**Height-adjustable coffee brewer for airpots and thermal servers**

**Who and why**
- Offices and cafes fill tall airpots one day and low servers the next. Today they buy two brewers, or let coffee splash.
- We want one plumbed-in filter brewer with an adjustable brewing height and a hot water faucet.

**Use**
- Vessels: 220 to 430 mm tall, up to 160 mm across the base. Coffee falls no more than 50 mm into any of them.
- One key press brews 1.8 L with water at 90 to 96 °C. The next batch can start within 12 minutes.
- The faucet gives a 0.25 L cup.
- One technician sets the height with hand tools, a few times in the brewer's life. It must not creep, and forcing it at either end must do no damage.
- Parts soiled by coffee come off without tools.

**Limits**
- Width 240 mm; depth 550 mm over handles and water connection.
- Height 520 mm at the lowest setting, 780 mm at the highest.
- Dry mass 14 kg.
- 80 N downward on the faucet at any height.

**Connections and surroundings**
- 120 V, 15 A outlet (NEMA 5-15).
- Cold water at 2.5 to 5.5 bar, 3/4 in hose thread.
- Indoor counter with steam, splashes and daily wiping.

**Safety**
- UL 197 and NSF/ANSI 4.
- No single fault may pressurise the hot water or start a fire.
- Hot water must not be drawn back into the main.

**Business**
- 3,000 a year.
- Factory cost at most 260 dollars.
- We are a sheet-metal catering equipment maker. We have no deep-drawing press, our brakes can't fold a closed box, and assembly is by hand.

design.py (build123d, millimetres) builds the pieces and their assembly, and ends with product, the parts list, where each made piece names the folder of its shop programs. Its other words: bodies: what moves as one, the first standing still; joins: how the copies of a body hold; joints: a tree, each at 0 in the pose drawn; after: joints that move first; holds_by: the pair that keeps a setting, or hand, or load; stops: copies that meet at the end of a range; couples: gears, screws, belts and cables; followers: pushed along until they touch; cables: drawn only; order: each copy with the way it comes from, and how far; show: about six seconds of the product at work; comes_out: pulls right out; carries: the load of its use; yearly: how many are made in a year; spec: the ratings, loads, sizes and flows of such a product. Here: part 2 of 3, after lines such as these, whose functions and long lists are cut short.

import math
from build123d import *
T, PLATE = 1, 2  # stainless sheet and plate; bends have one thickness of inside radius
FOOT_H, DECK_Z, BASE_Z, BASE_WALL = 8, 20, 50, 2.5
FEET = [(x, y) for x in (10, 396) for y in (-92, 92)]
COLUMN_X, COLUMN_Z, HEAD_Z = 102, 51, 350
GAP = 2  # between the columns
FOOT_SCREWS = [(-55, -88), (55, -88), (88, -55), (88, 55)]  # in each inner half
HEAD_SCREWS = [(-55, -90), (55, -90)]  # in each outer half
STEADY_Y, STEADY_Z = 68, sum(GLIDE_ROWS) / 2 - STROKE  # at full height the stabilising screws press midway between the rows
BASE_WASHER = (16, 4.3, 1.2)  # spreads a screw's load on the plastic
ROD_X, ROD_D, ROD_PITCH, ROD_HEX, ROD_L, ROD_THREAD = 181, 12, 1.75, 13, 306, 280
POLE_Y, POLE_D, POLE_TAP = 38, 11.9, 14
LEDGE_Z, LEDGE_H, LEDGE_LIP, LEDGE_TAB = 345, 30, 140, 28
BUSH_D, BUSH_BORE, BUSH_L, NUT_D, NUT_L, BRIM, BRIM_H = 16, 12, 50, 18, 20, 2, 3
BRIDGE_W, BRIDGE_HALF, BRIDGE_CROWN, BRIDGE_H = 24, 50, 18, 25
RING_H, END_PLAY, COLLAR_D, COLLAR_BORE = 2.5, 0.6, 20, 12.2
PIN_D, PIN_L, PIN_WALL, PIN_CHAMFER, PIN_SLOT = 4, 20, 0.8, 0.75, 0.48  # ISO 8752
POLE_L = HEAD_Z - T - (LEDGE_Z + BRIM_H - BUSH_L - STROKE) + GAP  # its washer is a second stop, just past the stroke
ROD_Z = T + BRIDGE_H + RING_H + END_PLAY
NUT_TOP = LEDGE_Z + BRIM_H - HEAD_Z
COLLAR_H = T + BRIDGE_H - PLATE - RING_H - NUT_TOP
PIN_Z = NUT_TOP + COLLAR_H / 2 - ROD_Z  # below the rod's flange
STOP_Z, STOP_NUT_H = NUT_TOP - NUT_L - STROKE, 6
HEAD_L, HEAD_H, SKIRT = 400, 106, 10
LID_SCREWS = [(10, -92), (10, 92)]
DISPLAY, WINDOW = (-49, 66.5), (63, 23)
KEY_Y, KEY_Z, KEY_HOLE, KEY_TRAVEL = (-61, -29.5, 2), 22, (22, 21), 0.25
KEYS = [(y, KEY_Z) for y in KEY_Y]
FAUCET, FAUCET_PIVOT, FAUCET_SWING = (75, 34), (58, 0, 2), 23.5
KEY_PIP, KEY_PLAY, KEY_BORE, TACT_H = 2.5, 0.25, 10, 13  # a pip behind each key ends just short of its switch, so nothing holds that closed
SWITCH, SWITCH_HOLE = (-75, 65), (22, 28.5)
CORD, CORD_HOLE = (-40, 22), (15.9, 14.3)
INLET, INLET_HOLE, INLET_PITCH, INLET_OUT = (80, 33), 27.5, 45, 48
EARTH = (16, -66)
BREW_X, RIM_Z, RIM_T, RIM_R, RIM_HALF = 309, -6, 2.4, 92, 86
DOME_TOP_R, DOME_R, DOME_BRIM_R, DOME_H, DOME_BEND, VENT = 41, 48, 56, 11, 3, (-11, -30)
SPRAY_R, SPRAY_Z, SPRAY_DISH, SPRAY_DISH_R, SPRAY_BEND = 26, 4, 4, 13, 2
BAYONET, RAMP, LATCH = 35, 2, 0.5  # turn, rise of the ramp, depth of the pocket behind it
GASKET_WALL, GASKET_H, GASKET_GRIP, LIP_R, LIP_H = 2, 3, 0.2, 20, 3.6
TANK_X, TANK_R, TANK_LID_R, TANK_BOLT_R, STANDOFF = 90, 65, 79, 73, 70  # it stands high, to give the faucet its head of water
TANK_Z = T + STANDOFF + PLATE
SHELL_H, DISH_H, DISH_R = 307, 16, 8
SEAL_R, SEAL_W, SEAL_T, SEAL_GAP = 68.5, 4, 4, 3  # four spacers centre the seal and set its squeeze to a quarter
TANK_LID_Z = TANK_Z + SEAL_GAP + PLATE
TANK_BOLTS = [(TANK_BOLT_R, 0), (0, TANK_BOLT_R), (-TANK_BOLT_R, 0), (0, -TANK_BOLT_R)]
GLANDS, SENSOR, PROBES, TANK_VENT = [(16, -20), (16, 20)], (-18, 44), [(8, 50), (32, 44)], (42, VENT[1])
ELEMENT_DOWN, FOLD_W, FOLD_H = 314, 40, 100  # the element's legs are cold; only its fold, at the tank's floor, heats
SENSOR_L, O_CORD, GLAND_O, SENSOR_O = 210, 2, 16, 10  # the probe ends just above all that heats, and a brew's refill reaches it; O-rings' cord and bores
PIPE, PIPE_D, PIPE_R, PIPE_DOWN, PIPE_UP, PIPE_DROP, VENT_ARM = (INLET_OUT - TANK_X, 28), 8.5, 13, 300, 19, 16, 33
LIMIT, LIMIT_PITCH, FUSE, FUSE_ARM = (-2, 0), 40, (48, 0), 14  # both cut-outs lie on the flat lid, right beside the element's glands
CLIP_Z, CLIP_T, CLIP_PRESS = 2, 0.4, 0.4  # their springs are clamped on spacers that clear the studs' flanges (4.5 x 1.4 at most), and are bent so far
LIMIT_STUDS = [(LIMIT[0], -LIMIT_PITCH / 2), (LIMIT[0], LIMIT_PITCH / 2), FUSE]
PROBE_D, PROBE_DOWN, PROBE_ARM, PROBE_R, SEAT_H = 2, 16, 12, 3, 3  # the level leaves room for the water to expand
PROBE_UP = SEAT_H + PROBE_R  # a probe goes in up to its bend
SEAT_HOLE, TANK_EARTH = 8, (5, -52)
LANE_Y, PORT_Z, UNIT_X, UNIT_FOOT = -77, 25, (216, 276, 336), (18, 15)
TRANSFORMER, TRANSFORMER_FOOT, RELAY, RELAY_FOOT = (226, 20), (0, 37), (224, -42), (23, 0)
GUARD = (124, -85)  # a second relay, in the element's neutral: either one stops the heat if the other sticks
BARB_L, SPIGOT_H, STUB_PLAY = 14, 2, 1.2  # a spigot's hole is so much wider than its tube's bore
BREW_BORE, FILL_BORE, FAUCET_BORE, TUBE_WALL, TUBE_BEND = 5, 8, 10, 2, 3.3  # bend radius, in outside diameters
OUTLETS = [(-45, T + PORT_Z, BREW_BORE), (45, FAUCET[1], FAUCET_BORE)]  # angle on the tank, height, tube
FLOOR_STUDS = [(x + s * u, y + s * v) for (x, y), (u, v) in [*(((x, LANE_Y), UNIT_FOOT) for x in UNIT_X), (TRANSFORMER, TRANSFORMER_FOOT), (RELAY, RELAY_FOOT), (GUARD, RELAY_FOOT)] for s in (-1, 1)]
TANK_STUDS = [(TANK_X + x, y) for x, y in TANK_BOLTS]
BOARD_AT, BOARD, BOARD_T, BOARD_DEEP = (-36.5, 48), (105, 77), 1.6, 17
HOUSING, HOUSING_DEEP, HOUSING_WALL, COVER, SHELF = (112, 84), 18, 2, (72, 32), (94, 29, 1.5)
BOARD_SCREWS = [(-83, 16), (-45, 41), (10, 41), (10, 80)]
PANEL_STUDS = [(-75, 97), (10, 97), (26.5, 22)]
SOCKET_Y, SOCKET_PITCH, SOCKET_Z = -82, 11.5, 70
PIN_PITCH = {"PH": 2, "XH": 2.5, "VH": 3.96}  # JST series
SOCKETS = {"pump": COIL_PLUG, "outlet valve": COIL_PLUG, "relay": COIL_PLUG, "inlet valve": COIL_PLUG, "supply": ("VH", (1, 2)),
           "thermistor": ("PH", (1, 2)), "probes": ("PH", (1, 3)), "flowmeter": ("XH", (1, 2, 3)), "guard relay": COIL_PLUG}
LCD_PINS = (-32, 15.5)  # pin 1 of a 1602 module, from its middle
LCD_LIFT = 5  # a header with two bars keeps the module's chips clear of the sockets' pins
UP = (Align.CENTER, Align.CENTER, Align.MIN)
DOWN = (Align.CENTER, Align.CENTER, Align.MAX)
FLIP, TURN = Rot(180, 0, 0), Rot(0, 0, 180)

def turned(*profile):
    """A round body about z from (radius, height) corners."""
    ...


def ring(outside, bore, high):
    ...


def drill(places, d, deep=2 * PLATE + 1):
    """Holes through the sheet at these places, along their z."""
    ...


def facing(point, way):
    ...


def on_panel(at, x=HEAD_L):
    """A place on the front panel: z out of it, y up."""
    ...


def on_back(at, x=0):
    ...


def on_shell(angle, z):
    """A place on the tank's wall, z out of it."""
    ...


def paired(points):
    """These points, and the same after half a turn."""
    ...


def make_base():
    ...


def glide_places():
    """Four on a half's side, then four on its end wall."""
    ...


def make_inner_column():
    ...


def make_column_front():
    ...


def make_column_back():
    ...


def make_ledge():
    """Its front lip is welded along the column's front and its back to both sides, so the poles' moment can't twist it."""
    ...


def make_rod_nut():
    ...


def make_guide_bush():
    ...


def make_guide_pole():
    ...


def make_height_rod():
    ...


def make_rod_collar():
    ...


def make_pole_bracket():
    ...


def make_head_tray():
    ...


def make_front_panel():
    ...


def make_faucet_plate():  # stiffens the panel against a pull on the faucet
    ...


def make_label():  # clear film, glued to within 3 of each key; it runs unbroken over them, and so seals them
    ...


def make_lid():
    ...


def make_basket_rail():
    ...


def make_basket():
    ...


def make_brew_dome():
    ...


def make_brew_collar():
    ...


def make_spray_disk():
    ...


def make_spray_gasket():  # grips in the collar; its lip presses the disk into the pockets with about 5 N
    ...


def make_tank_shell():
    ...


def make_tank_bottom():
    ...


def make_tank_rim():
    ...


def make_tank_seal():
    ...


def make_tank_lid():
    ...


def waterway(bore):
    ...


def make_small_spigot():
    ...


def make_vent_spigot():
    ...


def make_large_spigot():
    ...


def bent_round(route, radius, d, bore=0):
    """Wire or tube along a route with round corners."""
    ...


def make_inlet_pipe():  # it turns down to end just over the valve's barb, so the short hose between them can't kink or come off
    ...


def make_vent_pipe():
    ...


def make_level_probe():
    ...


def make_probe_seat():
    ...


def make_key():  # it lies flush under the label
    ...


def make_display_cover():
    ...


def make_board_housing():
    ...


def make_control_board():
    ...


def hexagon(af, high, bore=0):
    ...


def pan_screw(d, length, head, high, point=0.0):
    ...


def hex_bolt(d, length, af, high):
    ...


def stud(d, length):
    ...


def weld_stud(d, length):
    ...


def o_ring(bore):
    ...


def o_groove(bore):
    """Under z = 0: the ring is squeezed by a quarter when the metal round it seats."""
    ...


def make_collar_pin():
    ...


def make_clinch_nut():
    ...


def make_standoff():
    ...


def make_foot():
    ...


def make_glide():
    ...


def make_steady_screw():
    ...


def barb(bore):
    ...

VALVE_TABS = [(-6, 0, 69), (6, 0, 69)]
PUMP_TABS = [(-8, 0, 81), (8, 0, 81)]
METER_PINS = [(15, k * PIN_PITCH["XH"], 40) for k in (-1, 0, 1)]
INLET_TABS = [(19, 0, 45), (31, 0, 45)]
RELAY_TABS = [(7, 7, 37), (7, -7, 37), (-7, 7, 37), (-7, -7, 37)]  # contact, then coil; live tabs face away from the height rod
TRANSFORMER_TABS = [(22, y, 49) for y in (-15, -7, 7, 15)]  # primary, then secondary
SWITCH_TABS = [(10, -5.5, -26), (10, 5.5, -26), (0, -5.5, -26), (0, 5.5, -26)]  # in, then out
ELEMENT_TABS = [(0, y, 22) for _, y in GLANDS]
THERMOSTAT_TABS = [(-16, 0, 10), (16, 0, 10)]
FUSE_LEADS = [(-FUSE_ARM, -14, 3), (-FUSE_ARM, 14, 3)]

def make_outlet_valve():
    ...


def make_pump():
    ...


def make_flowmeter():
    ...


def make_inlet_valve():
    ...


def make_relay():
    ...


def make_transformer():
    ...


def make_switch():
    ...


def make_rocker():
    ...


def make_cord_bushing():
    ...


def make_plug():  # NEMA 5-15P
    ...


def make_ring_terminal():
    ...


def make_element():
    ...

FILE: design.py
def make_thermistor():
    with BuildPart() as sensor:
        add(hexagon(19, 5))
        add(turned((0, -SENSOR_L), (2, -SENSOR_L), (2, -10), (4, -10), (4, 0), (3, 0), (3, 10), (0, 10)))  # M8 x 1
        with Locations(FLIP):
            add(o_groove(SENSOR_O), mode=Mode.SUBTRACT)
    return sensor.part

def make_thermostat():
    with BuildPart() as thermostat:
        Cylinder(8.5, CLIP_Z + CLIP_PRESS, align=UP)  # the sensing cap
        Cylinder(7.5, 11, align=UP)
        Cylinder(1.5, 15, align=UP)  # reset button
        with Locations((0, 0, THERMOSTAT_TABS[1][2])):
            Box(2 * THERMOSTAT_TABS[1][0], 6.3, 0.8)
    return thermostat.part


def make_thermostat_bracket():  # drawn unbent, into the cap's brim, which it presses down with about 55 N
    with BuildPart() as bracket:
        with BuildSketch(Plane.XY.offset(CLIP_Z)):
            SlotCenterToCenter(LIMIT_PITCH, 8, rotation=90)
            Circle(10)
            Circle(7.6, mode=Mode.SUBTRACT)
        extrude(amount=CLIP_T)
        drill([(0, -LIMIT_PITCH / 2), (0, LIMIT_PITCH / 2)], 3.4)
    return bracket.part


def make_thermal_fuse():
    with BuildPart() as fuse:
        with Locations(facing((-FUSE_ARM, 0, 3), (0, 1, 0))):
            Cylinder(3, 18)
            Cylinder(1, 28)
    return fuse.part


def make_fuse_clip():  # drawn unbent, into the fuse, which its saddle presses down with about 10 N
    with BuildPart() as clip:
        with BuildSketch(Plane.XZ):
            with Locations((-FUSE_ARM, CLIP_Z)):
                Rectangle(FUSE_ARM + 4, CLIP_T, align=Align.MIN)
            with Locations((-FUSE_ARM, 3 - CLIP_PRESS)):
                Circle(3 + CLIP_T)
                Circle(3, mode=Mode.SUBTRACT)
            split(bisect_by=Plane.ZX.offset(CLIP_Z))
        extrude(amount=5, both=True)
        drill([(0, 0)], 3.4)
    return clip.part


def make_faucet():
    with BuildPart() as faucet:
        with Locations(Rot(0, 90, 0)):
            add(turned((0, -14), (8, -14), (8, 0), (10, 0), (10, 40), (0, 40)))  # M16 x 1.5 behind the panel
        with Locations((-7, 8, 0)):
            Box(14, 2, 16, mode=Mode.SUBTRACT)
        with Locations((7.5, -10, 0), (7.5, 10, 0)):  # spanner flats
            Box(11, 3, 22, mode=Mode.SUBTRACT)
        with Locations(facing((-14, 0, 0), (-1, 0, 0))):
            add(barb(FAUCET_BORE))
        for x0, x1, z0, z1 in ((38, 49, -20, 18), (23, 49, -22, -8)):  # bonnet and spout
            with BuildSketch(Plane.XY.offset(z0)):
                with Locations(((x0 + x1) / 2, 0)):
                    RectangleRounded(x1 - x0, 22, 3)
            extrude(amount=z1 - z0)
        with Locations(FAUCET_PIVOT):
            Box(9, 5, 8, align=(Align.MAX, Align.CENTER, Align.CENTER))
            Cylinder(4, 5, rotation=(90, 0, 0))
            Cylinder(1.5, 12, rotation=(90, 0, 0))
        drill([facing((0, 0, 0), (1, 0, 0))], waterway(FAUCET_BORE), 76)
        drill([(33, 0, -13)], waterway(FAUCET_BORE) - 0.2, 26)
    return faucet.part


def make_faucet_lever():
    with BuildPart() as lever:
        with BuildSketch(Plane.XZ) as side:
            Polygon((53, -9), (64.5, -9), (64.5, 16), (27, 50), (20, 50), (20, 34), (28, 34), (47, 18), (53, 18), align=None)
            fillet(side.vertices().group_by(Axis.Y)[-1] + side.vertices().group_by(Axis.Y)[-2], 3)
        extrude(amount=12, both=True)
        with BuildSketch(Plane.YZ):
            Polygon((-6, -9), (6, -9), (6, 16), (11, 50), (-11, 50), (-6, 16), align=None)
        extrude(amount=70, mode=Mode.INTERSECT)
        with Locations(*[facing(Vector(27, 0, 50) + Vector(37.5, 0, -34).normalized() * down, (0, 1, 0)) for down in (4, 7, 10)]):
            Cylinder(0.9, 16)  # finger ribs
        with Locations(FAUCET_PIVOT):
            with Locations((-3, 0, 0)):
                Box(15, 5.3, 17, mode=Mode.SUBTRACT)
            Cylinder(1.55, 14, rotation=(90, 0, 0), mode=Mode.SUBTRACT)
    return lever.part


def make_display():  # 1602 module on its pin header
    with BuildPart() as display:
        with Locations((LCD_PINS[0] + 7.5 * 2.54, LCD_PINS[1], 0)):
            Box(16 * 2.54, 2.5, LCD_LIFT, align=UP)
        with Locations((-16, -2, LCD_LIFT), (16, -2, LCD_LIFT)):  # its chips, under drops of epoxy
            Cylinder(8, 2, align=DOWN)
        with Locations((0, 0, LCD_LIFT)):
            Box(80, 36, 1.6, align=UP)
            Box(71.3, 24.3, 9.2, align=UP)
        with Locations((0, 0, LCD_LIFT + 9.2)):
            Box(64.5, 16, 0.6, mode=Mode.SUBTRACT)
    return display.part


def make_tact_switch():
    with BuildPart() as switch:
        Box(6, 6, 3.5, align=UP)
        drill([(0, 0, 3.5)], 3.7, 2 * (0.8 + KEY_TRAVEL))
    return switch.part


def make_tact_button():
    return turned((0, 2.7), (1.75, 2.7), (1.75, TACT_H), (0, TACT_H))


def tube(route, bore):
    return bent_round(route, round(TUBE_BEND * (bore + 2 * TUBE_WALL)), bore + 2 * TUBE_WALL, bore)


def tube_clamp(bore):
    with BuildPart() as clamp:
        Cylinder(bore / 2 + TUBE_WALL + 0.5, 5)
        Box(4, bore / 2 + TUBE_WALL + 2.5, 5, align=(Align.CENTER, Align.MIN, Align.CENTER))
        Hole(bore / 2 + TUBE_WALL - 0.1)
    return clamp.part


# ---- Places
HEAD = Pos(0, 0, HEAD_Z)
TANK, TANK_LID = Pos(TANK_X, 0, TANK_Z), Pos(TANK_X, 0, TANK_LID_Z)
VALVE_AT, PUMP_AT, METER_AT = (Pos(x, LANE_Y, T) for x in UNIT_X)
RELAY_AT, TRANSFORMER_AT, INLET_AT = Pos(*RELAY, T), Pos(*TRANSFORMER, T), Pos(0, *INLET)
GUARD_AT = Pos(*GUARD, T) * TURN
SWITCH_AT = on_back(SWITCH) * Rot(0, 0, -90)
THERMOSTAT_AT, FUSE_AT, SENSOR_AT = (TANK_LID * Pos(*at) for at in (LIMIT, FUSE, SENSOR))
ELEMENT_AT = TANK_LID * Pos(GLANDS[0][0], 0, -PLATE)
FAUCET_AT = Pos(HEAD_L, *FAUCET)
BOARD_X = HEAD_L - T - BOARD_DEEP
EARTH_AT, TANK_EARTH_AT = Pos(*EARTH, T), TANK_LID * Pos(*TANK_EARTH)
EARTH_RINGS = [EARTH_AT * Rot(0, 0, 60), EARTH_AT * Pos(0, 0, 0.8) * Rot(0, 0, -20), TANK_EARTH_AT * Pos(0, 0, 1) * Rot(0, 0, 190)]
PLUG_AT = Pos(-70, 130, 13.5) * Rot(90, 0, 0)
DOME_AT = Pos(BREW_X, 0, T)


def point(place, at=(0, 0, 0)):
    return (place * Pos(*at)).position


def from_tank(outlet, y, x):
    """A tube's route from a spigot on the tank's wall into a lane, and along it."""
    angle, z, _ = outlet
    return [point(Pos(TANK_X, 0) * on_shell(angle, z), (0, 0, SPIGOT_H + 1)), (TANK_X + y / math.tan(math.radians(angle)), y, z), (x, y, z)]


def arch(start, end, z):
    return [start, (start.X, start.Y, z), (end.X, end.Y, z), end]


NOZZLE_Z = DOME_H + T + SPIGOT_H + 1
SUCTION = from_tank(OUTLETS[0], LANE_Y, UNIT_X[0] - 13)
LINKS = [[(x + 13, LANE_Y, T + PORT_Z), (x + UNIT_X[1] - UNIT_X[0] - 13, LANE_Y, T + PORT_Z)] for x in UNIT_X[:2]]
SPRAY = arch(point(METER_AT, (0, 0, 35)), point(DOME_AT, (0, 0, NOZZLE_Z)), 82)
OVERFLOW = arch(point(TANK_LID, (TANK_VENT[0] + VENT_ARM - BARB_L, TANK_VENT[1], PIPE_UP)), point(DOME_AT, (*VENT, NOZZLE_Z)), TANK_LID_Z + PIPE_UP)[1:]
FILL = [point(INLET_AT, (INLET_OUT, 0, 13)), (INLET_OUT, INLET[0], TANK_LID_Z - PIPE_DROP + BARB_L)]
DRAW = from_tank(OUTLETS[1], FAUCET[0], HEAD_L - 15)


def clamps(*routes):
    """A place 4 mm in from both ends of each tube."""
    ends = [(Vector(r[i]), (Vector(r[j]) - Vector(r[i])).normalized()) for r in routes for i, j in ((0, 1), (-1, -2))]
    return [HEAD * facing(end + 4 * way, way) for end, way in ends]


if __name__ == "__main__":
    screw, short_screw, clinch, nut = pan_screw(4, 8, 8, 3.1), pan_screw(4, 6, 8, 3.1), make_clinch_nut(), hexagon(7, 3.2, 4)
    inner, rail, pole, bush, small_spigot = make_inner_column(), make_basket_rail(), make_guide_pole(), make_guide_bush(), make_small_spigot()
    inner_at = [Pos(COLUMN_X, 0, BASE_Z), Pos(COLUMN_X, 0, BASE_Z) * TURN]
    sides, pole_z = (-POLE_Y, POLE_Y), HEAD_Z - T - POLE_L
    head_screws = [(COLUMN_X + x, y) for x, y in paired(HEAD_SCREWS)]
    assembly = Compound(children=[
        Pos() * make_base(),  # Base-1
        *[Pos(x, y, FOOT_H) * FLIP * turned((3, -10), (3.5, -10), (3.5, 0), (3, 0)) for x, y in FEET],  # Foot insert
        *[Pos(x, y, FOOT_H) * make_foot() for x, y in FEET],  # Foot
        *[at * inner for at in inner_at],  # Inner column
        *[at * Pos(x, y, T) * clinch for at in inner_at for x, y in FOOT_SCREWS],  # Base nut
        *[at * Pos(x, y, -BASE_WALL) * FLIP * ring(*BASE_WASHER) for at in inner_at for x, y in FOOT_SCREWS],  # Base washer
        *[at * Pos(x, y, -BASE_WALL - BASE_WASHER[2]) * FLIP * screw for at in inner_at for x, y in FOOT_SCREWS],  # Base screw
        *[at * place * make_glide() for at in inner_at for place in glide_places()],  # Glide

        Pos(ROD_X, 0, LEDGE_Z) * make_ledge(),  # Ledge-1
        Pos(ROD_X, 0, LEDGE_Z) * make_rod_nut(),  # Rod nut-1
        *[Pos(ROD_X, y, LEDGE_Z) * bush for y in sides],  # Guide bush
        *[Pos(ROD_X, y, pole_z) * pole for y in sides],  # Guide pole
        *[Pos(ROD_X, y, pole_z) * FLIP * ring(18, 6.4, 1.6) for y in sides],  # Stop washer
        *[Pos(ROD_X, y, pole_z - 1.6) * FLIP * hex_bolt(6, 12, 10, 4) for y in sides],  # Stop bolt
        Pos(COLUMN_X, 0, COLUMN_Z) * make_column_front(),  # Column front-1
        Pos(COLUMN_X, 0, COLUMN_Z) * TURN * make_column_back(),  # Column back-1
        *[Pos(x, y, HEAD_Z - T) * FLIP * clinch for x, y in head_screws],  # Column nut
        *[on_back((y, STEADY_Z)) * hexagon(10, 5, 6) for y in (-STEADY_Y, STEADY_Y)],  # Weld nut
        *[on_back((y, STEADY_Z), T + GAP - 12) * make_steady_screw() for y in (-STEADY_Y, STEADY_Y)],  # Stabilising screw
        HEAD * make_head_tray(),  # Head tray-1
        HEAD * make_front_panel(),  # Front panel-1
        HEAD * on_panel(FAUCET, HEAD_L - T - PLATE) * make_faucet_plate(),  # Faucet plate-1
        *[HEAD * Pos(x, y) * stud(4, 10) for x, y in [*FLOOR_STUDS, *TANK_STUDS]],  # Floor stud
        HEAD * Pos(*EARTH) * stud(4, 10),  # Earth stud-1
        *[HEAD * on_back(at, HEAD_L - T) * weld_stud(3, 6) for at in PANEL_STUDS],  # Panel stud
        *[HEAD * Pos(x, y, HEAD_H - T) * FLIP * clinch for x, y in LID_SCREWS],  # Lid nut
        *[HEAD * Pos(BREW_X, 0) * turn * rail for turn in (Pos(), TURN)],  # Basket rail
        HEAD * DOME_AT * make_brew_dome(),  # Brew dome-1
        HEAD * DOME_AT * make_brew_collar(),  # Brew collar-1
        HEAD * DOME_AT * Pos(0, 0, DOME_H + T) * small_spigot,  # Small spigot-1
        HEAD * DOME_AT * Pos(*VENT, DOME_H + T) * make_vent_spigot(),  # Vent spigot-1
        HEAD * DOME_AT * Pos(0, 0, DOME_H - GASKET_H - LIP_H) * make_spray_gasket(),  # Spray gasket-1

        HEAD * DOME_AT * Pos(0, 0, SPRAY_Z) * make_spray_disk(),  # Spray disk-1
        *[HEAD * Pos(x, y, T) * short_screw for x, y in head_screws],  # Head screw
        HEAD * Pos(ROD_X, 0, T) * make_pole_bracket(),  # Pole bracket-1
        HEAD * Pos(ROD_X, 0, ROD_Z) * make_height_rod(),  # Height rod-1
        *[HEAD * Pos(ROD_X, 0, z) * ring(24, 13, RING_H) for z in (T + BRIDGE_H, NUT_TOP + COLLAR_H)],  # Thrust ring
        HEAD * Pos(ROD_X, 0, NUT_TOP) * make_rod_collar(),  # Rod collar-1
        HEAD * on_panel((0, ROD_Z + PIN_Z), ROD_X + PIN_L / 2) * make_collar_pin(),  # Collar pin-1
        *[HEAD * Pos(ROD_X, 0, STOP_Z - k * STOP_NUT_H) * FLIP * hexagon(18, STOP_NUT_H, ROD_D) for k in (0, 1)],  # Stop nut
        *[HEAD * Pos(ROD_X, y, T + PLATE) * ring(12, 6.4, 1.6) for y in sides],  # Pole washer
        *[HEAD * Pos(ROD_X, y, T + PLATE + 1.6) * ring(11.8, 6.1, 1.6) for y in sides],  # Lock washer
        *[HEAD * Pos(ROD_X, y, T + PLATE + 3.2) * hex_bolt(6, 16, 10, 4) for y in sides],  # Pole bolt
        *[HEAD * on_panel(at, HEAD_L - T) * make_key() for at in KEYS],  # Key
        HEAD * on_back(DISPLAY, HEAD_L - T) * make_display_cover(),  # Display cover-1
        HEAD * on_back(BOARD_AT, HEAD_L - T) * make_board_housing(),  # Board housing-1
        *[HEAD * on_back(at, HEAD_L - T - HOUSING_WALL) * ring(7, 3.2, 0.5) for at in PANEL_STUDS],  # Panel washer
        *[HEAD * on_back(at, HEAD_L - T - HOUSING_WALL - 0.5) * hexagon(5.5, 2.4, 3) for at in PANEL_STUDS],  # Panel nut
        HEAD * on_back(BOARD_AT, BOARD_X) * make_control_board(),  # Control board-1
        HEAD * on_panel(DISPLAY, BOARD_X) * make_display(),  # Display-1
        *[HEAD * on_panel(at, BOARD_X) * make_tact_switch() for at in KEYS],  # Tact switch
        *[HEAD * on_panel(at, BOARD_X) * make_tact_button() for at in KEYS],  # Tact button
        *[HEAD * on_back(at, BOARD_X - BOARD_T) * pan_screw(2.9, 9.5, 5.5, 2.4, 2.3) for at in BOARD_SCREWS],  # Board screw
        HEAD * on_panel((0, 0)) * make_label(),  # Label-1
        HEAD * FAUCET_AT * make_faucet(),  # Faucet-1
        HEAD * FAUCET_AT * make_faucet_lever(),  # Faucet lever-1
        HEAD * on_back(FAUCET, HEAD_L - T - PLATE) * hexagon(24, 8, 16),  # Faucet nut-1
        HEAD * VALVE_AT * make_outlet_valve(),  # Outlet valve-1
        HEAD * PUMP_AT * make_pump(),  # Pump-1
        HEAD * METER_AT * make_flowmeter(),  # Flowmeter-1
        HEAD * TRANSFORMER_AT * make_transformer(),  # Transformer-1
        *[HEAD * at * make_relay() for at in (RELAY_AT, GUARD_AT)],  # Relay
        *[HEAD * Pos(x, y, T + 2) * (nut + ring(6.6, 4, 5)) for x, y in FLOOR_STUDS],  # Unit nut
        HEAD * INLET_AT * make_inlet_valve(),  # Inlet valve-1
        *[HEAD * on_back((INLET[0], INLET[1] + s * INLET_PITCH / 2)) * short_screw for s in (-1, 1)],  # Valve screw
        HEAD * SWITCH_AT * make_switch(),  # Power switch-1
        HEAD * SWITCH_AT * Pos(0, 0, 1.1) * Rot(0, -8, 0) * make_rocker(),  # Rocker-1
        HEAD * on_back(CORD) * make_cord_bushing(),  # Cord bushing-1
        PLUG_AT * make_plug(),  # Plug-1
        *[HEAD * at * make_ring_terminal() for at in EARTH_RINGS],  # Earth terminal
        *[HEAD * at * Pos(0, 0, 0.8) * ring(7.6, 4.1, 0.9) for at in EARTH_RINGS[1:]],  # Earth washer
        *[HEAD * at * Pos(0, 0, 1.7) * nut for at in EARTH_RINGS[1:]],  # Earth nut
        *[HEAD * Pos(x, y, T) * make_standoff() for x, y in TANK_STUDS],  # Standoff
        HEAD * TANK * make_tank_shell(),  # Tank shell-1
        HEAD * TANK * Pos(0, 0, -SHELL_H - DISH_H) * make_tank_bottom(),  # Tank bottom-1
        HEAD * TANK * Pos(0, 0, -PLATE) * make_tank_rim(),  # Tank rim-1
        HEAD * Pos(TANK_X, 0) * on_shell(*OUTLETS[0][:2]) * small_spigot,  # Small spigot-2
        HEAD * Pos(TANK_X, 0) * on_shell(*OUTLETS[1][:2]) * make_large_spigot(),  # Large spigot-1
        HEAD * TANK * Pos(0, 0, (SEAL_GAP - SEAL_T) / 2) * make_tank_seal(),  # Tank seal-1
        *[HEAD * TANK * Pos(x, y) * ring(8, 4.3, SEAL_GAP) for x, y in TANK_BOLTS],  # Seal spacer
        HEAD * TANK_LID * Pos(0, 0, -PLATE) * make_tank_lid(),  # Tank lid-1
        HEAD * TANK_EARTH_AT * weld_stud(4, 10),  # Tank earth stud-1
        *[HEAD * TANK_LID * Pos(x, y) * weld_stud(3, 8) for x, y in LIMIT_STUDS],  # Limit stud
        *[HEAD * TANK_LID * Pos(x, y) * ring(8, 5.3, CLIP_Z) for x, y in LIMIT_STUDS],  # Limit spacer
        HEAD * THERMOSTAT_AT * make_thermostat(),  # Thermostat-1
        HEAD * THERMOSTAT_AT * make_thermostat_bracket(),  # Thermostat bracket-1
        HEAD * FUSE_AT * make_thermal_fuse(),  # Thermal fuse-1
        HEAD * FUSE_AT * make_fuse_clip(),  # Fuse clip-1
        *[HEAD * TANK_LID * Pos(x, y, CLIP_Z + CLIP_T) * ring(7, 3.2, 0.5) for x, y in LIMIT_STUDS],  # Limit washer
        *[HEAD * TANK_LID * Pos(x, y, CLIP_Z + CLIP_T + 0.5) * hexagon(5.5, 2.4, 3) for x, y in LIMIT_STUDS],  # Limit nut
        HEAD * TANK_LID * Pos(*TANK_VENT) * make_vent_pipe(),  # Vent pipe-1
        HEAD * TANK_LID * Pos(*PIPE) * make_inlet_pipe(),  # Inlet pipe-1
        HEAD * ELEMENT_AT * make_element(),  # Element-1
        *[HEAD * TANK_LID * Pos(x, y, -PLATE - 0.375 * O_CORD) * o_ring(GLAND_O) for x, y in GLANDS],  # Element seal
        *[HEAD * TANK_LID * Pos(x, y) * hexagon(21, 7, 14) for x, y in GLANDS],  # Element nut
        HEAD * SENSOR_AT * make_thermistor(),  # Thermistor-1
        HEAD * SENSOR_AT * Pos(0, 0, 0.375 * O_CORD) * o_ring(SENSOR_O),  # Thermistor seal-1
        HEAD * TANK_LID * Pos(*SENSOR, -PLATE) * FLIP * hexagon(13, 4, 8),  # Thermistor nut-1
        *[HEAD * TANK_LID * Pos(x, y) * make_probe_seat() for x, y in PROBES],  # Probe seat
        *[HEAD * TANK_LID * Pos(x, y) * make_level_probe() for x, y in PROBES],  # Level probe
        *[HEAD * TANK_LID * Pos(x, y) * pan_screw(4, 14, 8, 3.1) for x, y in TANK_BOLTS],  # Tank screw
        HEAD * tube(SUCTION, BREW_BORE),  # Suction tube-1
        *[HEAD * Pos(x - UNIT_X[0], 0) * tube(LINKS[0], BREW_BORE) for x in UNIT_X[:2]],  # Link tube
        HEAD * tube(SPRAY, BREW_BORE),  # Spray tube-1
        HEAD * tube(OVERFLOW, FILL_BORE),  # Vent tube-1
        HEAD * tube(FILL, FILL_BORE),  # Fill tube-1
        HEAD * tube(DRAW, FAUCET_BORE),  # Faucet tube-1
        *[at * tube_clamp(BREW_BORE) for at in clamps(SUCTION, *LINKS, SPRAY)],  # Brew clamp
        *[at * tube_clamp(FILL_BORE) for at in clamps(FILL, OVERFLOW)],  # Fill clamp
        *[at * tube_clamp(FAUCET_BORE) for at in clamps(DRAW)],  # Faucet clamp
        HEAD * Pos(HEAD_L / 2, 0, HEAD_H) * make_lid(),  # Lid-1
        *[HEAD * Pos(x, y, HEAD_H + T) * short_screw for x, y in LID_SCREWS],  # Lid screw
        HEAD * Pos(BREW_X, 0, RIM_Z) * make_basket(),  # Basket-1
    ])


# ---- Wiring. An end is a terminal and the way that its wire leaves it


def ends(place, tips, way=(0, 0, 1)):
    return [(point(HEAD * place, tip), point(place, way) - point(place)) for tip in tips]


def socket(name):
    y, (series, pins) = SOCKET_Y + SOCKET_PITCH * list(SOCKETS).index(name), SOCKETS[name]
    return ends(on_back((y, SOCKET_Z), BOARD_X - BOARD_T), [((1 - pin) * PIN_PITCH[series], 0, 0) for pin in pins])


def wire(start, end, colour, d, *via):
    stops = [start[0] + 6 * start[1], *(point(HEAD, p) for p in via), end[0] + 6 * end[1]]
    middle = [["head", p, (after - before).normalized()] for before, p, after in zip(stops, stops[1:], stops[2:])]
    return {"d": d, "finish": f"{colour} plastic", "through": [["head", *start], *middle, ["head", end[0], -end[1]]]}


def leads(name, terminals, *via, d=1.4):
    """The low-voltage wires from a socket on the board, side by side."""
    return [wire(a, b, colour, d, *[(x, y + (d + 0.2) * k, z) for x, y, z in via])
            for k, (a, b, colour) in enumerate(zip(socket(name), terminals, ("red", "blue", "yellow")))]


def wiring():  # silicone-insulated wires end in insulated receptacles, ring lugs or the board's plugs; only the lugs are drawn
    switch, relay, transformer = ends(SWITCH_AT, SWITCH_TABS, (0, 0, -1)), ends(RELAY_AT, RELAY_TABS), ends(TRANSFORMER_AT, TRANSFORMER_TABS)
    element, fuse, guard = ends(ELEMENT_AT, ELEMENT_TABS, BACK), ends(FUSE_AT, FUSE_LEADS), ends(GUARD_AT, RELAY_TABS)
    thermostat = ends(THERMOSTAT_AT, THERMOSTAT_TABS[:1], BACK) + ends(THERMOSTAT_AT, THERMOSTAT_TABS[1:], FRONT)
    cord, = ends(on_back(CORD), [(0, 0, -14)], (0, 0, -1))
    earth = [ends(at, [(18.3, 0, 2.45)], (1, 0, 0))[0] for at in EARTH_RINGS]
    probes = ends(TANK_LID, [(x + PROBE_ARM, y, PROBE_UP) for x, y in PROBES], (1, 0, 0))
    return [
        {"d": 9.2, "finish": "black rubber", "through": [["frame", point(PLUG_AT, (0, 0, 46)), LEFT], ["frame", [-55, 30, 60], ABOVE], ["head", point(HEAD, (-42, -10, -25)), ABOVE],
                                                         ["head", point(HEAD, (-12, *CORD)), FRONT], ["head", cord[0], FRONT]]},
        wire(cord, switch[0], "black", 2.8, (26, -52, 38)),  # live
        wire(cord, switch[1], "white", 2.8, (22, -60, 34)),  # neutral
        wire(cord, earth[0], "green", 2.8),
        wire(earth[1], earth[2], "green", 2.8, (52, -88, 22), (50, -84, 70), (56, -68, 86)),  # bonds the tank
        # Mains wires keep to the left side, 45 or more from the height rod; sensor wires keep to the right
        wire(switch[2], thermostat[0], "black", 2.8, (38, -72, 82), (52, -26, 88)),
        wire(thermostat[1], fuse[1], "black", 2.8, (116, 4, 91), (123, 12, 92)),
        wire(fuse[0], relay[1], "black", 2.8, (124, -20, 90), (122, -46, 88), (165, -62, 82), (218, -56, 60)),
        wire(relay[0], element[0], "black", 2.8, (226, -44, 68), (190, -56, 84), (120, -52, 96), (92, -36, 98)),
        wire(element[1], guard[1], "white", 2.8, (70, 14, 98), (52, -30, 96), (62, -68, 98), (96, -92, 94), (112, -86, 64)),
        wire(guard[0], switch[3], "white", 2.8, (104, -94, 54), (58, -95, 58), (42, -86, 62)),
        wire(switch[2], transformer[0], "black", 1.8, (48, -78, 76), (80, -80, 90), (200, -62, 90), (246, -22, 74)),
        wire(switch[3], transformer[1], "white", 1.8, (48, -82, 76), (80, -84, 90), (200, -65, 90), (250, -20, 76)),
        *leads("supply", transformer[2:], (350, -14, 74), (315, 24, 74), (262, 30, 68), d=1.8),
        *leads("pump", ends(PUMP_AT, PUMP_TABS), (350, -90, 84), (295, -84, 96)),
        *leads("outlet valve", ends(VALVE_AT, VALVE_TABS), (350, -66, 94), (300, -58, 97), (235, -72, 92)),
        *leads("relay", relay[2:], (350, -54, 92), (305, -50, 92), (245, -50, 66)),
        *leads("guard relay", guard[2:], (356, -6, 48), (305, -48, 44), (258, -62, 44), (232, -92, 46), (165, -94, 52), (140, -86, 56)),
        *leads("flowmeter", ends(METER_AT, METER_PINS), (362, -30, 58), (356, -66, 56)),
        *leads("inlet valve", ends(INLET_AT, INLET_TABS), (345, -20, 92), (240, 70, 98), (70, 93, 99), (36, 90, 96)),
        *leads("thermistor", ends(SENSOR_AT, [(0, -1, 10), (0, 1, 10)]), (340, 0, 94), (230, 60, 98), (100, 60, 99)),
        *leads("probes", probes, (335, 14, 90), (230, 54, 90), (160, 54, 90)),
    ]


# ---- The product


def each(name, last, first=1):
    return [f"{name}-{k}" for k in range(first, last + 1)]


def made(material, finish, *names, **more):
    return {name: {"folder": name.lower().replace(" ", "_"), "material": material, "finish": finish, **more} for name in names}


def unit(name, material, finish, grams, **more):
    return {"bought": name, "material": material, "finish": finish, "grams": grams, **more}


def thread(male, d, pitch, start, end):
    return {"male": male, "d": d, "pitch": pitch, "from": start, "to": end}


def standard(name):
    return {"bought": name, "finish": STEEL}

def hose(bore):
    return {"bought": f"silicone tube {bore} x {bore + 2 * TUBE_WALL}, food grade", "material": "silicone", "finish": "white rubber"}


def put(copies, way, travel):
    return {"put": [copies] if isinstance(copies, str) else copies, "from": way, "travel": travel}


def first(*copies):
    return {"put": list(copies)}


def group(name, way, travel, *steps):
    return [{"group": name, "steps": list(steps)}, put("@" + name, way, travel)]


def laid(copies):
    return {"put": copies, "in_place": "threaded"}


def copies_in(steps):
    return [copy for step in steps for copy in (copies_in(step["steps"]) if "steps" in step else step["put"]) if copy[0] != "@"]


STEEL, SS = "stainless steel", "stainless steel 304"
ABOVE, UNDER, FRONT, BACK, LEFT, RIGHT = [0, 0, 1], [0, 0, -1], [1, 0, 0], [-1, 0, 0], [0, -1, 0], [0, 1, 0]
FAUCET_NAME = "hot water faucet, low pressure, self-closing with silicone seat cup, M16 shank"
SWITCH_NAME = "snap-in rocker switch, 2-pole, 20 A 125 V, for a 28.5 x 22 cut-out"
TACT_NAME = "tactile push switch, 6 mm square, 13 high, 1.6 N"
THERMOSTAT_NAME = "high-limit bimetal disc thermostat, 115 C, opens when hot, reset by hand, 20 A, with a loose spring bracket"
FUSE_NAME = "thermal fuse 152 C, 20 A, sleeved, with a spring clip"
PIECES = {
    **made(SS, STEEL, "Inner column", "Ledge", "Guide pole", "Column front", "Column back", "Head tray", "Front panel", "Faucet plate", "Basket rail", "Brew dome", "Brew collar",
           "Small spigot", "Vent spigot", "Large spigot", "Spray disk", "Pole bracket", "Rod collar", "Tank shell", "Tank bottom", "Tank rim", "Tank lid",
           "Inlet pipe", "Vent pipe", "Level probe", "Lid"),
    **made("brass C360", "brass", "Guide bush"),
    **made("brass C360", "brass", "Rod nut", threads=[thread(False, ROD_D, ROD_PITCH, [0, 0, BRIM_H], [0, 0, BRIM_H - NUT_L])]),
    **made("bolt steel 23MnB4", "zinc steel", "Height rod", threads=[thread(True, ROD_D, ROD_PITCH, [0, 0, -ROD_L], [0, 0, ROD_THREAD - ROD_L])]),
    **made("ABS", "#b4b4b4 plastic", "Base"),
    **made("PP", "#8c8c8c plastic", "Basket"),
    **made("ABS", "#d8d8d8 plastic", "Key"),
    **made("ABS V0", "black plastic", "Board housing"),
    **made("PET", "clear", "Display cover", "Label"),
    **made("silicone", "white rubber", "Spray gasket", "Tank seal", "Probe seat"),
    **made("FR4", "green", "Control board"),
    **{name: standard(size) for size, names in {
        "INSERT M6x10": ["Foot insert"], "CLINCH M4": ["Base nut", "Column nut", "Lid nut"], "STUD M4x10": ["Floor stud", "Earth stud"],
        "ISO7045 M4x8": ["Base screw"], "ISO7045 M4x6": ["Head screw", "Valve screw"], "ISO7045 M4x14": ["Tank screw"], "ISO7089 M3": ["Limit washer", "Panel washer"], "TAPPING 2.9x9.5": ["Board screw"],
        "ISO4017 M6x12": ["Stop bolt"], "ISO4017 M6x16": ["Pole bolt"], "ISO7089 M6": ["Pole washer"], "ISO10511 M4": ["Unit nut"], "ISO4032 M4": ["Earth nut"], "ISO4032 M3": ["Panel nut", "Limit nut"],
        "ISO4035 M12": ["Stop nut"], "ISO4035 M16x1.5": ["Faucet nut"], "ISO4035 M14x1.5": ["Element nut"], "ISO4035 M8x1": ["Thermistor nut"]}.items() for name in names},
    "Lid screw": {"bought": "ISO7045 M4x6", "finish": "blackened steel"},
    "Thrust ring": {"bought": "NYLON M12"},
    "Foot": unit("levelling foot, rubber on a stud, 16 x 8, M6 x 18, 15 kg", "rubber on steel", "black plastic", 7, threads=[thread(True, 6, 1, [0, 0, 0], [0, 0, 18])]),

    "Glide": unit("push-in nylon glide, 6 mm hole, head 11 x 1.5", "pa66", "white plastic", 0.3),
    "Stop washer": unit("large or penny washer ISO7093 M6, 18 x 1.6, zinc steel", "mild steel", "zinc steel", 2.8),
    "Base washer": unit("large or penny washer M4, 16 x 1.2, zinc steel", "mild steel", "zinc steel", 1.8),
    "Lock washer": unit("spring lock washer M6, DIN 127 B, 6.1 x 11.8 x 1.6", "spring steel", "zinc steel", 0.8),
    "Earth washer": unit("spring lock washer M4, DIN 127 B, 4.1 x 7.6 x 0.9", "spring steel", "zinc steel", 0.2),
    "Collar pin": unit("slotted spring pin ISO 8752 4 x 20, heavy duty, 11.24 kN", "spring steel", "oiled spring steel", 1.172),
    "Weld nut": unit("hexagon weld nut DIN 929 M6, stainless", SS, STEEL, 2.5, threads=[thread(False, 6, 1, [0, 0, 0], [0, 0, 5])]),
    "Stabilising screw": unit("knurled nylon thumb screw M6 x 12, head 16", "pa66", "black plastic", 1.5, threads=[thread(True, 6, 1, [0, 0, 0], [0, 0, -12])]),
    "Seal spacer": unit("round spacer M4 x 3, bore 4.3, outside 8, stainless", SS, STEEL, 0.85),
    "Tank earth stud": unit("weld stud M4 x 10, ISO 13918 PT, stainless", SS, STEEL, 0.9, threads=[thread(True, 4, 0.7, [0, 0, 2], [0, 0, 10])]),
    "Panel stud": unit("weld stud M3 x 6, ISO 13918 PT, stainless", SS, STEEL, 0.35, threads=[thread(True, 3, 0.5, [0, 0, 2], [0, 0, 6])]),
    "Limit stud": unit("weld stud M3 x 8, ISO 13918 PT, stainless", SS, STEEL, 0.45, threads=[thread(True, 3, 0.5, [0, 0, 2], [0, 0, 8])]),
    "Limit spacer": unit(f"round spacer M5 x {CLIP_Z}, bore 5.3, outside 8, stainless", SS, STEEL, 0.45),
    "Standoff": unit(f"hexagon standoff M4 x {STANDOFF}, female-female, 7 across flats, stainless", SS, STEEL, 21,
                     threads=[thread(False, 4, 0.7, [0, 0, z], [0, 0, z + 10]) for z in (0, STANDOFF - 10)]),
    "Display": unit(f"character LCD module 1602 on a {LCD_LIFT} mm pin header, 16 x 2, 80 x 36, 5 V", "glass", "#8f9a9c, lit", 33),
    "Tact switch": unit(TACT_NAME, "pa6", "black plastic", 0.25),
    "Tact button": unit(TACT_NAME, "pom", "grey plastic", 0.13),
    "Faucet": unit(FAUCET_NAME, SS, STEEL, 120, threads=[thread(True, 16, 1.5, [0, 0, 0], [-14, 0, 0])]),
    "Faucet lever": unit(FAUCET_NAME, "pa6", "#505050 plastic", 9),
    "Outlet valve": unit("solenoid water valve 24 V 4 W, normally closed, 100 C, 5 mm barbs", "PPS-GF40", "black plastic", 70),
    "Inlet valve": unit("solenoid water inlet valve 24 V 5 W, normally closed, 10 bar, 3/4 in hose thread, with strainer and check valve, 2.8 L/min", "PA6-GF30", "white plastic", 110,
                        threads=[thread(False, 4, 0.7, [T, 0, s * INLET_PITCH / 2], [T + 3, 0, s * INLET_PITCH / 2]) for s in (-1, 1)]),
    "Pump": unit("gear pump 24 V 6 W, 0.5 L/min, 100 C, food grade, 5 mm barbs", "PPS-GF40", "grey plastic", 130),
    "Flowmeter": unit("turbine flowmeter 5 V, pulse output, 0.1 to 1 L/min, 100 C, 5 mm barbs", "PPS-GF40", "white plastic", 25),
    "Transformer": unit("safety transformer EI 60/30, 120 V to 18 V, 30 VA, with thermal fuse and insulated receptacles", "steel", "dark grey paint", 680),
    "Relay": unit("flange-mount power relay, coil 24 V 1 W, contact 30 A 250 V, with insulated receptacles", "PBT-GF30", "black plastic", 35),
    "Power switch": unit(SWITCH_NAME, "pa66", "black plastic", 10.9),
    "Rocker": unit(SWITCH_NAME, "pa66", "black plastic", 3.6),
    "Cord bushing": unit("strain relief bushing, hole 15.9 x 14.3, round cord 9.2", "pa6", "black plastic", 3),
    "Plug": unit("moulded mains plug NEMA 5-15P on SJT 14/3 cord, 15 A", "pvc", "black plastic", 27),
    "Earth terminal": unit("crimp ring lug for an M4 stud, 14 AWG", "copper, tinned", "tin", 0.8),
    "Element": unit(f"tubular heating element 120 V 1700 W, water, U 40 x {ELEMENT_DOWN}, folded up {FOLD_H}, {ELEMENT_DOWN - FOLD_H} cold ends, M14 stainless O-ring glands",
                    "stainless steel 321", STEEL, 280, threads=[thread(True, 14, 1.5, [0, y, 0], [0, y, 11]) for _, y in GLANDS]),
    "Element seal": unit(f"O-ring {GLAND_O} x {O_CORD}, silicone", "silicone", "white rubber", 0.2),
    "Thermistor": unit(f"NTC thermistor probe 50k, M8 x 1, {SENSOR_L} long, stainless", SS, STEEL, 26, threads=[thread(True, 8, 1, [0, 0, 0], [0, 0, -10])]),
    "Thermistor seal": unit(f"O-ring {SENSOR_O} x {O_CORD}, silicone", "silicone", "white rubber", 0.1),
    # The limit guards a dry tank: it opens at 110 to 120 C, and water can't bring the lid past 101 C. Both cut-outs are bedded in heat paste
    "Thermostat": unit(THERMOSTAT_NAME, "phenolic", "black plastic", 5),
    "Thermostat bracket": unit(THERMOSTAT_NAME, "stainless spring steel 301", STEEL, 1, flexible=True),
    "Thermal fuse": unit(FUSE_NAME, "tinned copper", "white plastic", 2),
    "Fuse clip": unit(FUSE_NAME, "stainless spring steel 301", STEEL, 1, flexible=True),
    **{name: hose(BREW_BORE) for name in ("Suction tube", "Link tube", "Spray tube")},
    **{name: hose(FILL_BORE) for name in ("Fill tube", "Vent tube")},
    "Faucet tube": hose(FAUCET_BORE),
    **{f"{name} clamp": unit(f"ear hose clamp {bore + 2 * TUBE_WALL} mm, stainless", SS, STEEL, 1) for name, bore in (("Brew", BREW_BORE), ("Fill", FILL_BORE), ("Faucet", FAUCET_BORE))},
}
TUBES = [("Suction tube-1", "Small spigot-2", "Outlet valve-1"), ("Link tube-1", "Outlet valve-1", "Pump-1"), ("Link tube-2", "Pump-1", "Flowmeter-1"),
         ("Spray tube-1", "Flowmeter-1", "Small spigot-1"), ("Fill tube-1", "Inlet valve-1", "Inlet pipe-1"),
         ("Vent tube-1", "Vent pipe-1", "Vent spigot-1"), ("Faucet tube-1", "Large spigot-1", "Faucet-1")]
CLAMPS = each("Brew clamp", 8) + each("Fill clamp", 4) + each("Faucet clamp", 2)


def joined(how, host, *copies):
    return [[copy, host, how] for copy in copies]


JOINS = [
    *joined("press", "Base-1", *each("Foot insert", 4)),  # knurled, and melted in
    # Sheet laps are spot welds; the tank, dome and collar are TIG welded
    *joined("weld", "Inner column-1", "Inner column-2", "Ledge-1"), *joined("weld", "Inner column-2", "Ledge-1"),
    *joined("solder", "Ledge-1", "Rod nut-1", *each("Guide bush", 2)),  # silver brazed by torch; tapped and reamed in line once the column is welded
    *joined("press", "Inner column-1", *each("Base nut", 4)), *joined("press", "Inner column-2", *each("Base nut", 8, 5)),
    *joined("snap", "Inner column-1", *each("Glide", 8)), *joined("snap", "Inner column-2", *each("Glide", 16, 9)),
    *joined("weld", "Column back-1", "Column front-1", *each("Weld nut", 2)),
    *joined("press", "Column front-1", *each("Column nut", 2)), *joined("press", "Column back-1", *each("Column nut", 4, 3)),
    *joined("weld", "Head tray-1", "Front panel-1", "Brew dome-1", *each("Basket rail", 2)),
    *joined("press", "Head tray-1", *each("Floor stud", 16), "Earth stud-1", *each("Lid nut", 2)),
    *joined("snap", "Head tray-1", "Power switch-1", "Cord bushing-1"),
    *joined("glue", "Front panel-1", "Label-1", "Display cover-1"),
    *joined("weld", "Front panel-1", "Faucet plate-1", *each("Panel stud", 3)), *joined("weld", "Brew dome-1", "Brew collar-1", "Small spigot-1", "Vent spigot-1"),
    *joined("press", "Brew collar-1", "Spray gasket-1"), *joined("press", "Collar pin-1", "Height rod-1", "Rod collar-1"),
    *joined("solder", "Control board-1", "Display-1", *each("Tact switch", 3)),
    *joined("weld", "Tank shell-1", "Tank bottom-1", "Tank rim-1", "Small spigot-2", "Large spigot-1"),
    *joined("weld", "Tank lid-1", "Vent pipe-1", "Inlet pipe-1", "Tank earth stud-1", *each("Limit stud", 3)), *joined("press", "Tank lid-1", *each("Probe seat", 2)),
    *[[f"Level probe-{k}", f"Probe seat-{k}", "press"] for k in (1, 2)],
    *[[tube_name, end, "press"] for tube_name, *both in TUBES for end in both],  # stretched over the barbs and pipes
    *[[clamp, TUBES[k // 2][0], "clamp"] for k, clamp in enumerate(CLAMPS)],
]
COLUMN_STEPS = [
    first("Inner column-1"), put(each("Base nut", 4), ABOVE, 5),
    *group("other inner half", RIGHT, 40, first("Inner column-2"), put(each("Base nut", 8, 5), ABOVE, 5)),
    *group("ledge", ABOVE, 60, first("Ledge-1"), put(["Rod nut-1", *each("Guide bush", 2)], ABOVE, 55)),
    put(each("Guide pole", 2), ABOVE, 295), put(each("Stop washer", 2), UNDER, 20), put(each("Stop bolt", 2), UNDER, 30),
    *[put(each("Glide", 4 * k + 4, 4 * k + 1), way, 10) for k, way in enumerate((LEFT, FRONT, RIGHT, BACK))],
]
LIFT_STEPS = [
    *group("outer column", ABOVE, 305,
           first("Column front-1"), put(each("Column nut", 2), UNDER, 5),
           *group("back half", RIGHT, 40, first("Column back-1"), put(each("Column nut", 4, 3), UNDER, 5), put(each("Weld nut", 2), BACK, 10))),
    *group("head shell", ABOVE, 20,
           first("Head tray-1"), put([*each("Floor stud", 16), "Earth stud-1"], UNDER, 15), put(each("Lid nut", 2), UNDER, 5),
           *group("front", FRONT, 30, first("Front panel-1"), put(each("Panel stud", 3), BACK, 10), put("Faucet plate-1", BACK, 10)),
           put(each("Basket rail", 2), UNDER, 15),
           *group("dome", ABOVE, 115, first("Brew dome-1"), put(["Small spigot-1", "Vent spigot-1"], ABOVE, 10), put("Brew collar-1", UNDER, 25))),
    put(each("Head screw", 4), ABOVE, 15),
    *group("lift", ABOVE, 400,
           first("Height rod-1"), *[put(copy, UNDER, 320) for copy in ("Thrust ring-1", "Pole bracket-1", "Thrust ring-2", "Rod collar-1")], put("Collar pin-1", FRONT, 25)),
    put(each("Pole washer", 2), ABOVE, 10), put(each("Lock washer", 2), ABOVE, 10), put(each("Pole bolt", 2), ABOVE, 25),
    put("Stop nut-1", UNDER, 50), put("Stop nut-2", UNDER, 50), put(each("Stabilising screw", 2), BACK, 20),
]
BASE_STEPS = [*group("base", UNDER, 20, first("Base-1"), put(each("Foot insert", 4), UNDER, 15), put(each("Foot", 4), UNDER, 25)),
              put(each("Base washer", 8), UNDER, 50), put(each("Base screw", 8), UNDER, 50)]
HEAD_STEPS = [
    put("Label-1", FRONT, 5), put("Display cover-1", BACK, 5), put(each("Key", 3), BACK, 10),
    *group("controls", BACK, 15,
           first("Board housing-1"),
           *group("board", BACK, 20, first("Control board-1"), put("Display-1", FRONT, 10), *[put([f"Tact switch-{k}", f"Tact button-{k}"], FRONT, 10) for k in (1, 2, 3)]),
           put(each("Board screw", 4), BACK, 15)),
    put(each("Panel washer", 3), BACK, 25), put(each("Panel nut", 3), BACK, 25),
    put(["Faucet-1", "Faucet lever-1"], FRONT, 35), put("Faucet nut-1", BACK, 35),
    *group("brew line", ABOVE, 110,
           first("Pump-1"), put("Link tube-1", BACK, 20), put(each("Brew clamp", 4, 3), BACK, 40), put("Outlet valve-1", BACK, 20),
           put("Link tube-2", FRONT, 20), put(each("Brew clamp", 6, 5), FRONT, 40), put("Flowmeter-1", FRONT, 20)),
    put(["Transformer-1", *each("Relay", 2)], ABOVE, 110), put(each("Unit nut", 12), ABOVE, 115),
    {"put": ["Inlet valve-1"], "path": [[36, 0, 0], [0, 0, 110]]}, put(each("Valve screw", 2), BACK, 15),
    put("Fill tube-1", ABOVE, 20), put(each("Fill clamp", 2), ABOVE, 35),
    *[put(copy, ABOVE, 115) for copy in ("Earth terminal-1", "Earth terminal-2", "Earth washer-1", "Earth nut-1")],
    put(["Power switch-1", "Rocker-1"], BACK, 30), put("Cord bushing-1", BACK, 20),
    put(each("Standoff", 4), ABOVE, 15),
    *group("tank", ABOVE, 380,
           first("Tank shell-1"), put("Tank bottom-1", UNDER, 10), put("Tank rim-1", ABOVE, 10),
           put("Small spigot-2", [1, -1, 0], 10), put("Large spigot-1", [1, 1, 0], 10)),
    put(["Tank seal-1", *each("Seal spacer", 4)], ABOVE, 60),
    *group("tank lid", ABOVE, 360,
           first("Tank lid-1"), put(["Tank earth stud-1", *each("Limit stud", 3)], ABOVE, 10), put("Vent pipe-1", ABOVE, 10), put("Inlet pipe-1", ABOVE, 305),
           *group("element", UNDER, 45, first("Element-1"), put(each("Element seal", 2), ABOVE, 40)), put(each("Element nut", 2), ABOVE, 40),
           *group("thermistor", ABOVE, 255, first("Thermistor-1"), put("Thermistor seal-1", UNDER, 255)), put("Thermistor nut-1", UNDER, 250),
           put(each("Limit spacer", 3), ABOVE, 10), put(["Thermostat-1", "Thermostat bracket-1"], ABOVE, 30), put(["Thermal fuse-1", "Fuse clip-1"], ABOVE, 30),
           put(each("Limit washer", 3), ABOVE, 10), put(each("Limit nut", 3), ABOVE, 10),
           put(each("Probe seat", 2), ABOVE, 10), put(each("Level probe", 2), ABOVE, 20)),
    put(each("Tank screw", 4), ABOVE, 20), *[put(copy, ABOVE, 15) for copy in ("Earth terminal-3", "Earth washer-2", "Earth nut-2")],
    laid(["Suction tube-1", "Spray tube-1", "Vent tube-1", "Faucet tube-1"]), laid(CLAMPS[:2] + CLAMPS[6:8] + CLAMPS[10:]),
    put("Spray gasket-1", UNDER, 25),
    {**put("Spray disk-1", UNDER, 15), "turn": {"at": [BREW_X, 0, HEAD_Z], "axis": ABOVE, "angle": -BAYONET}},
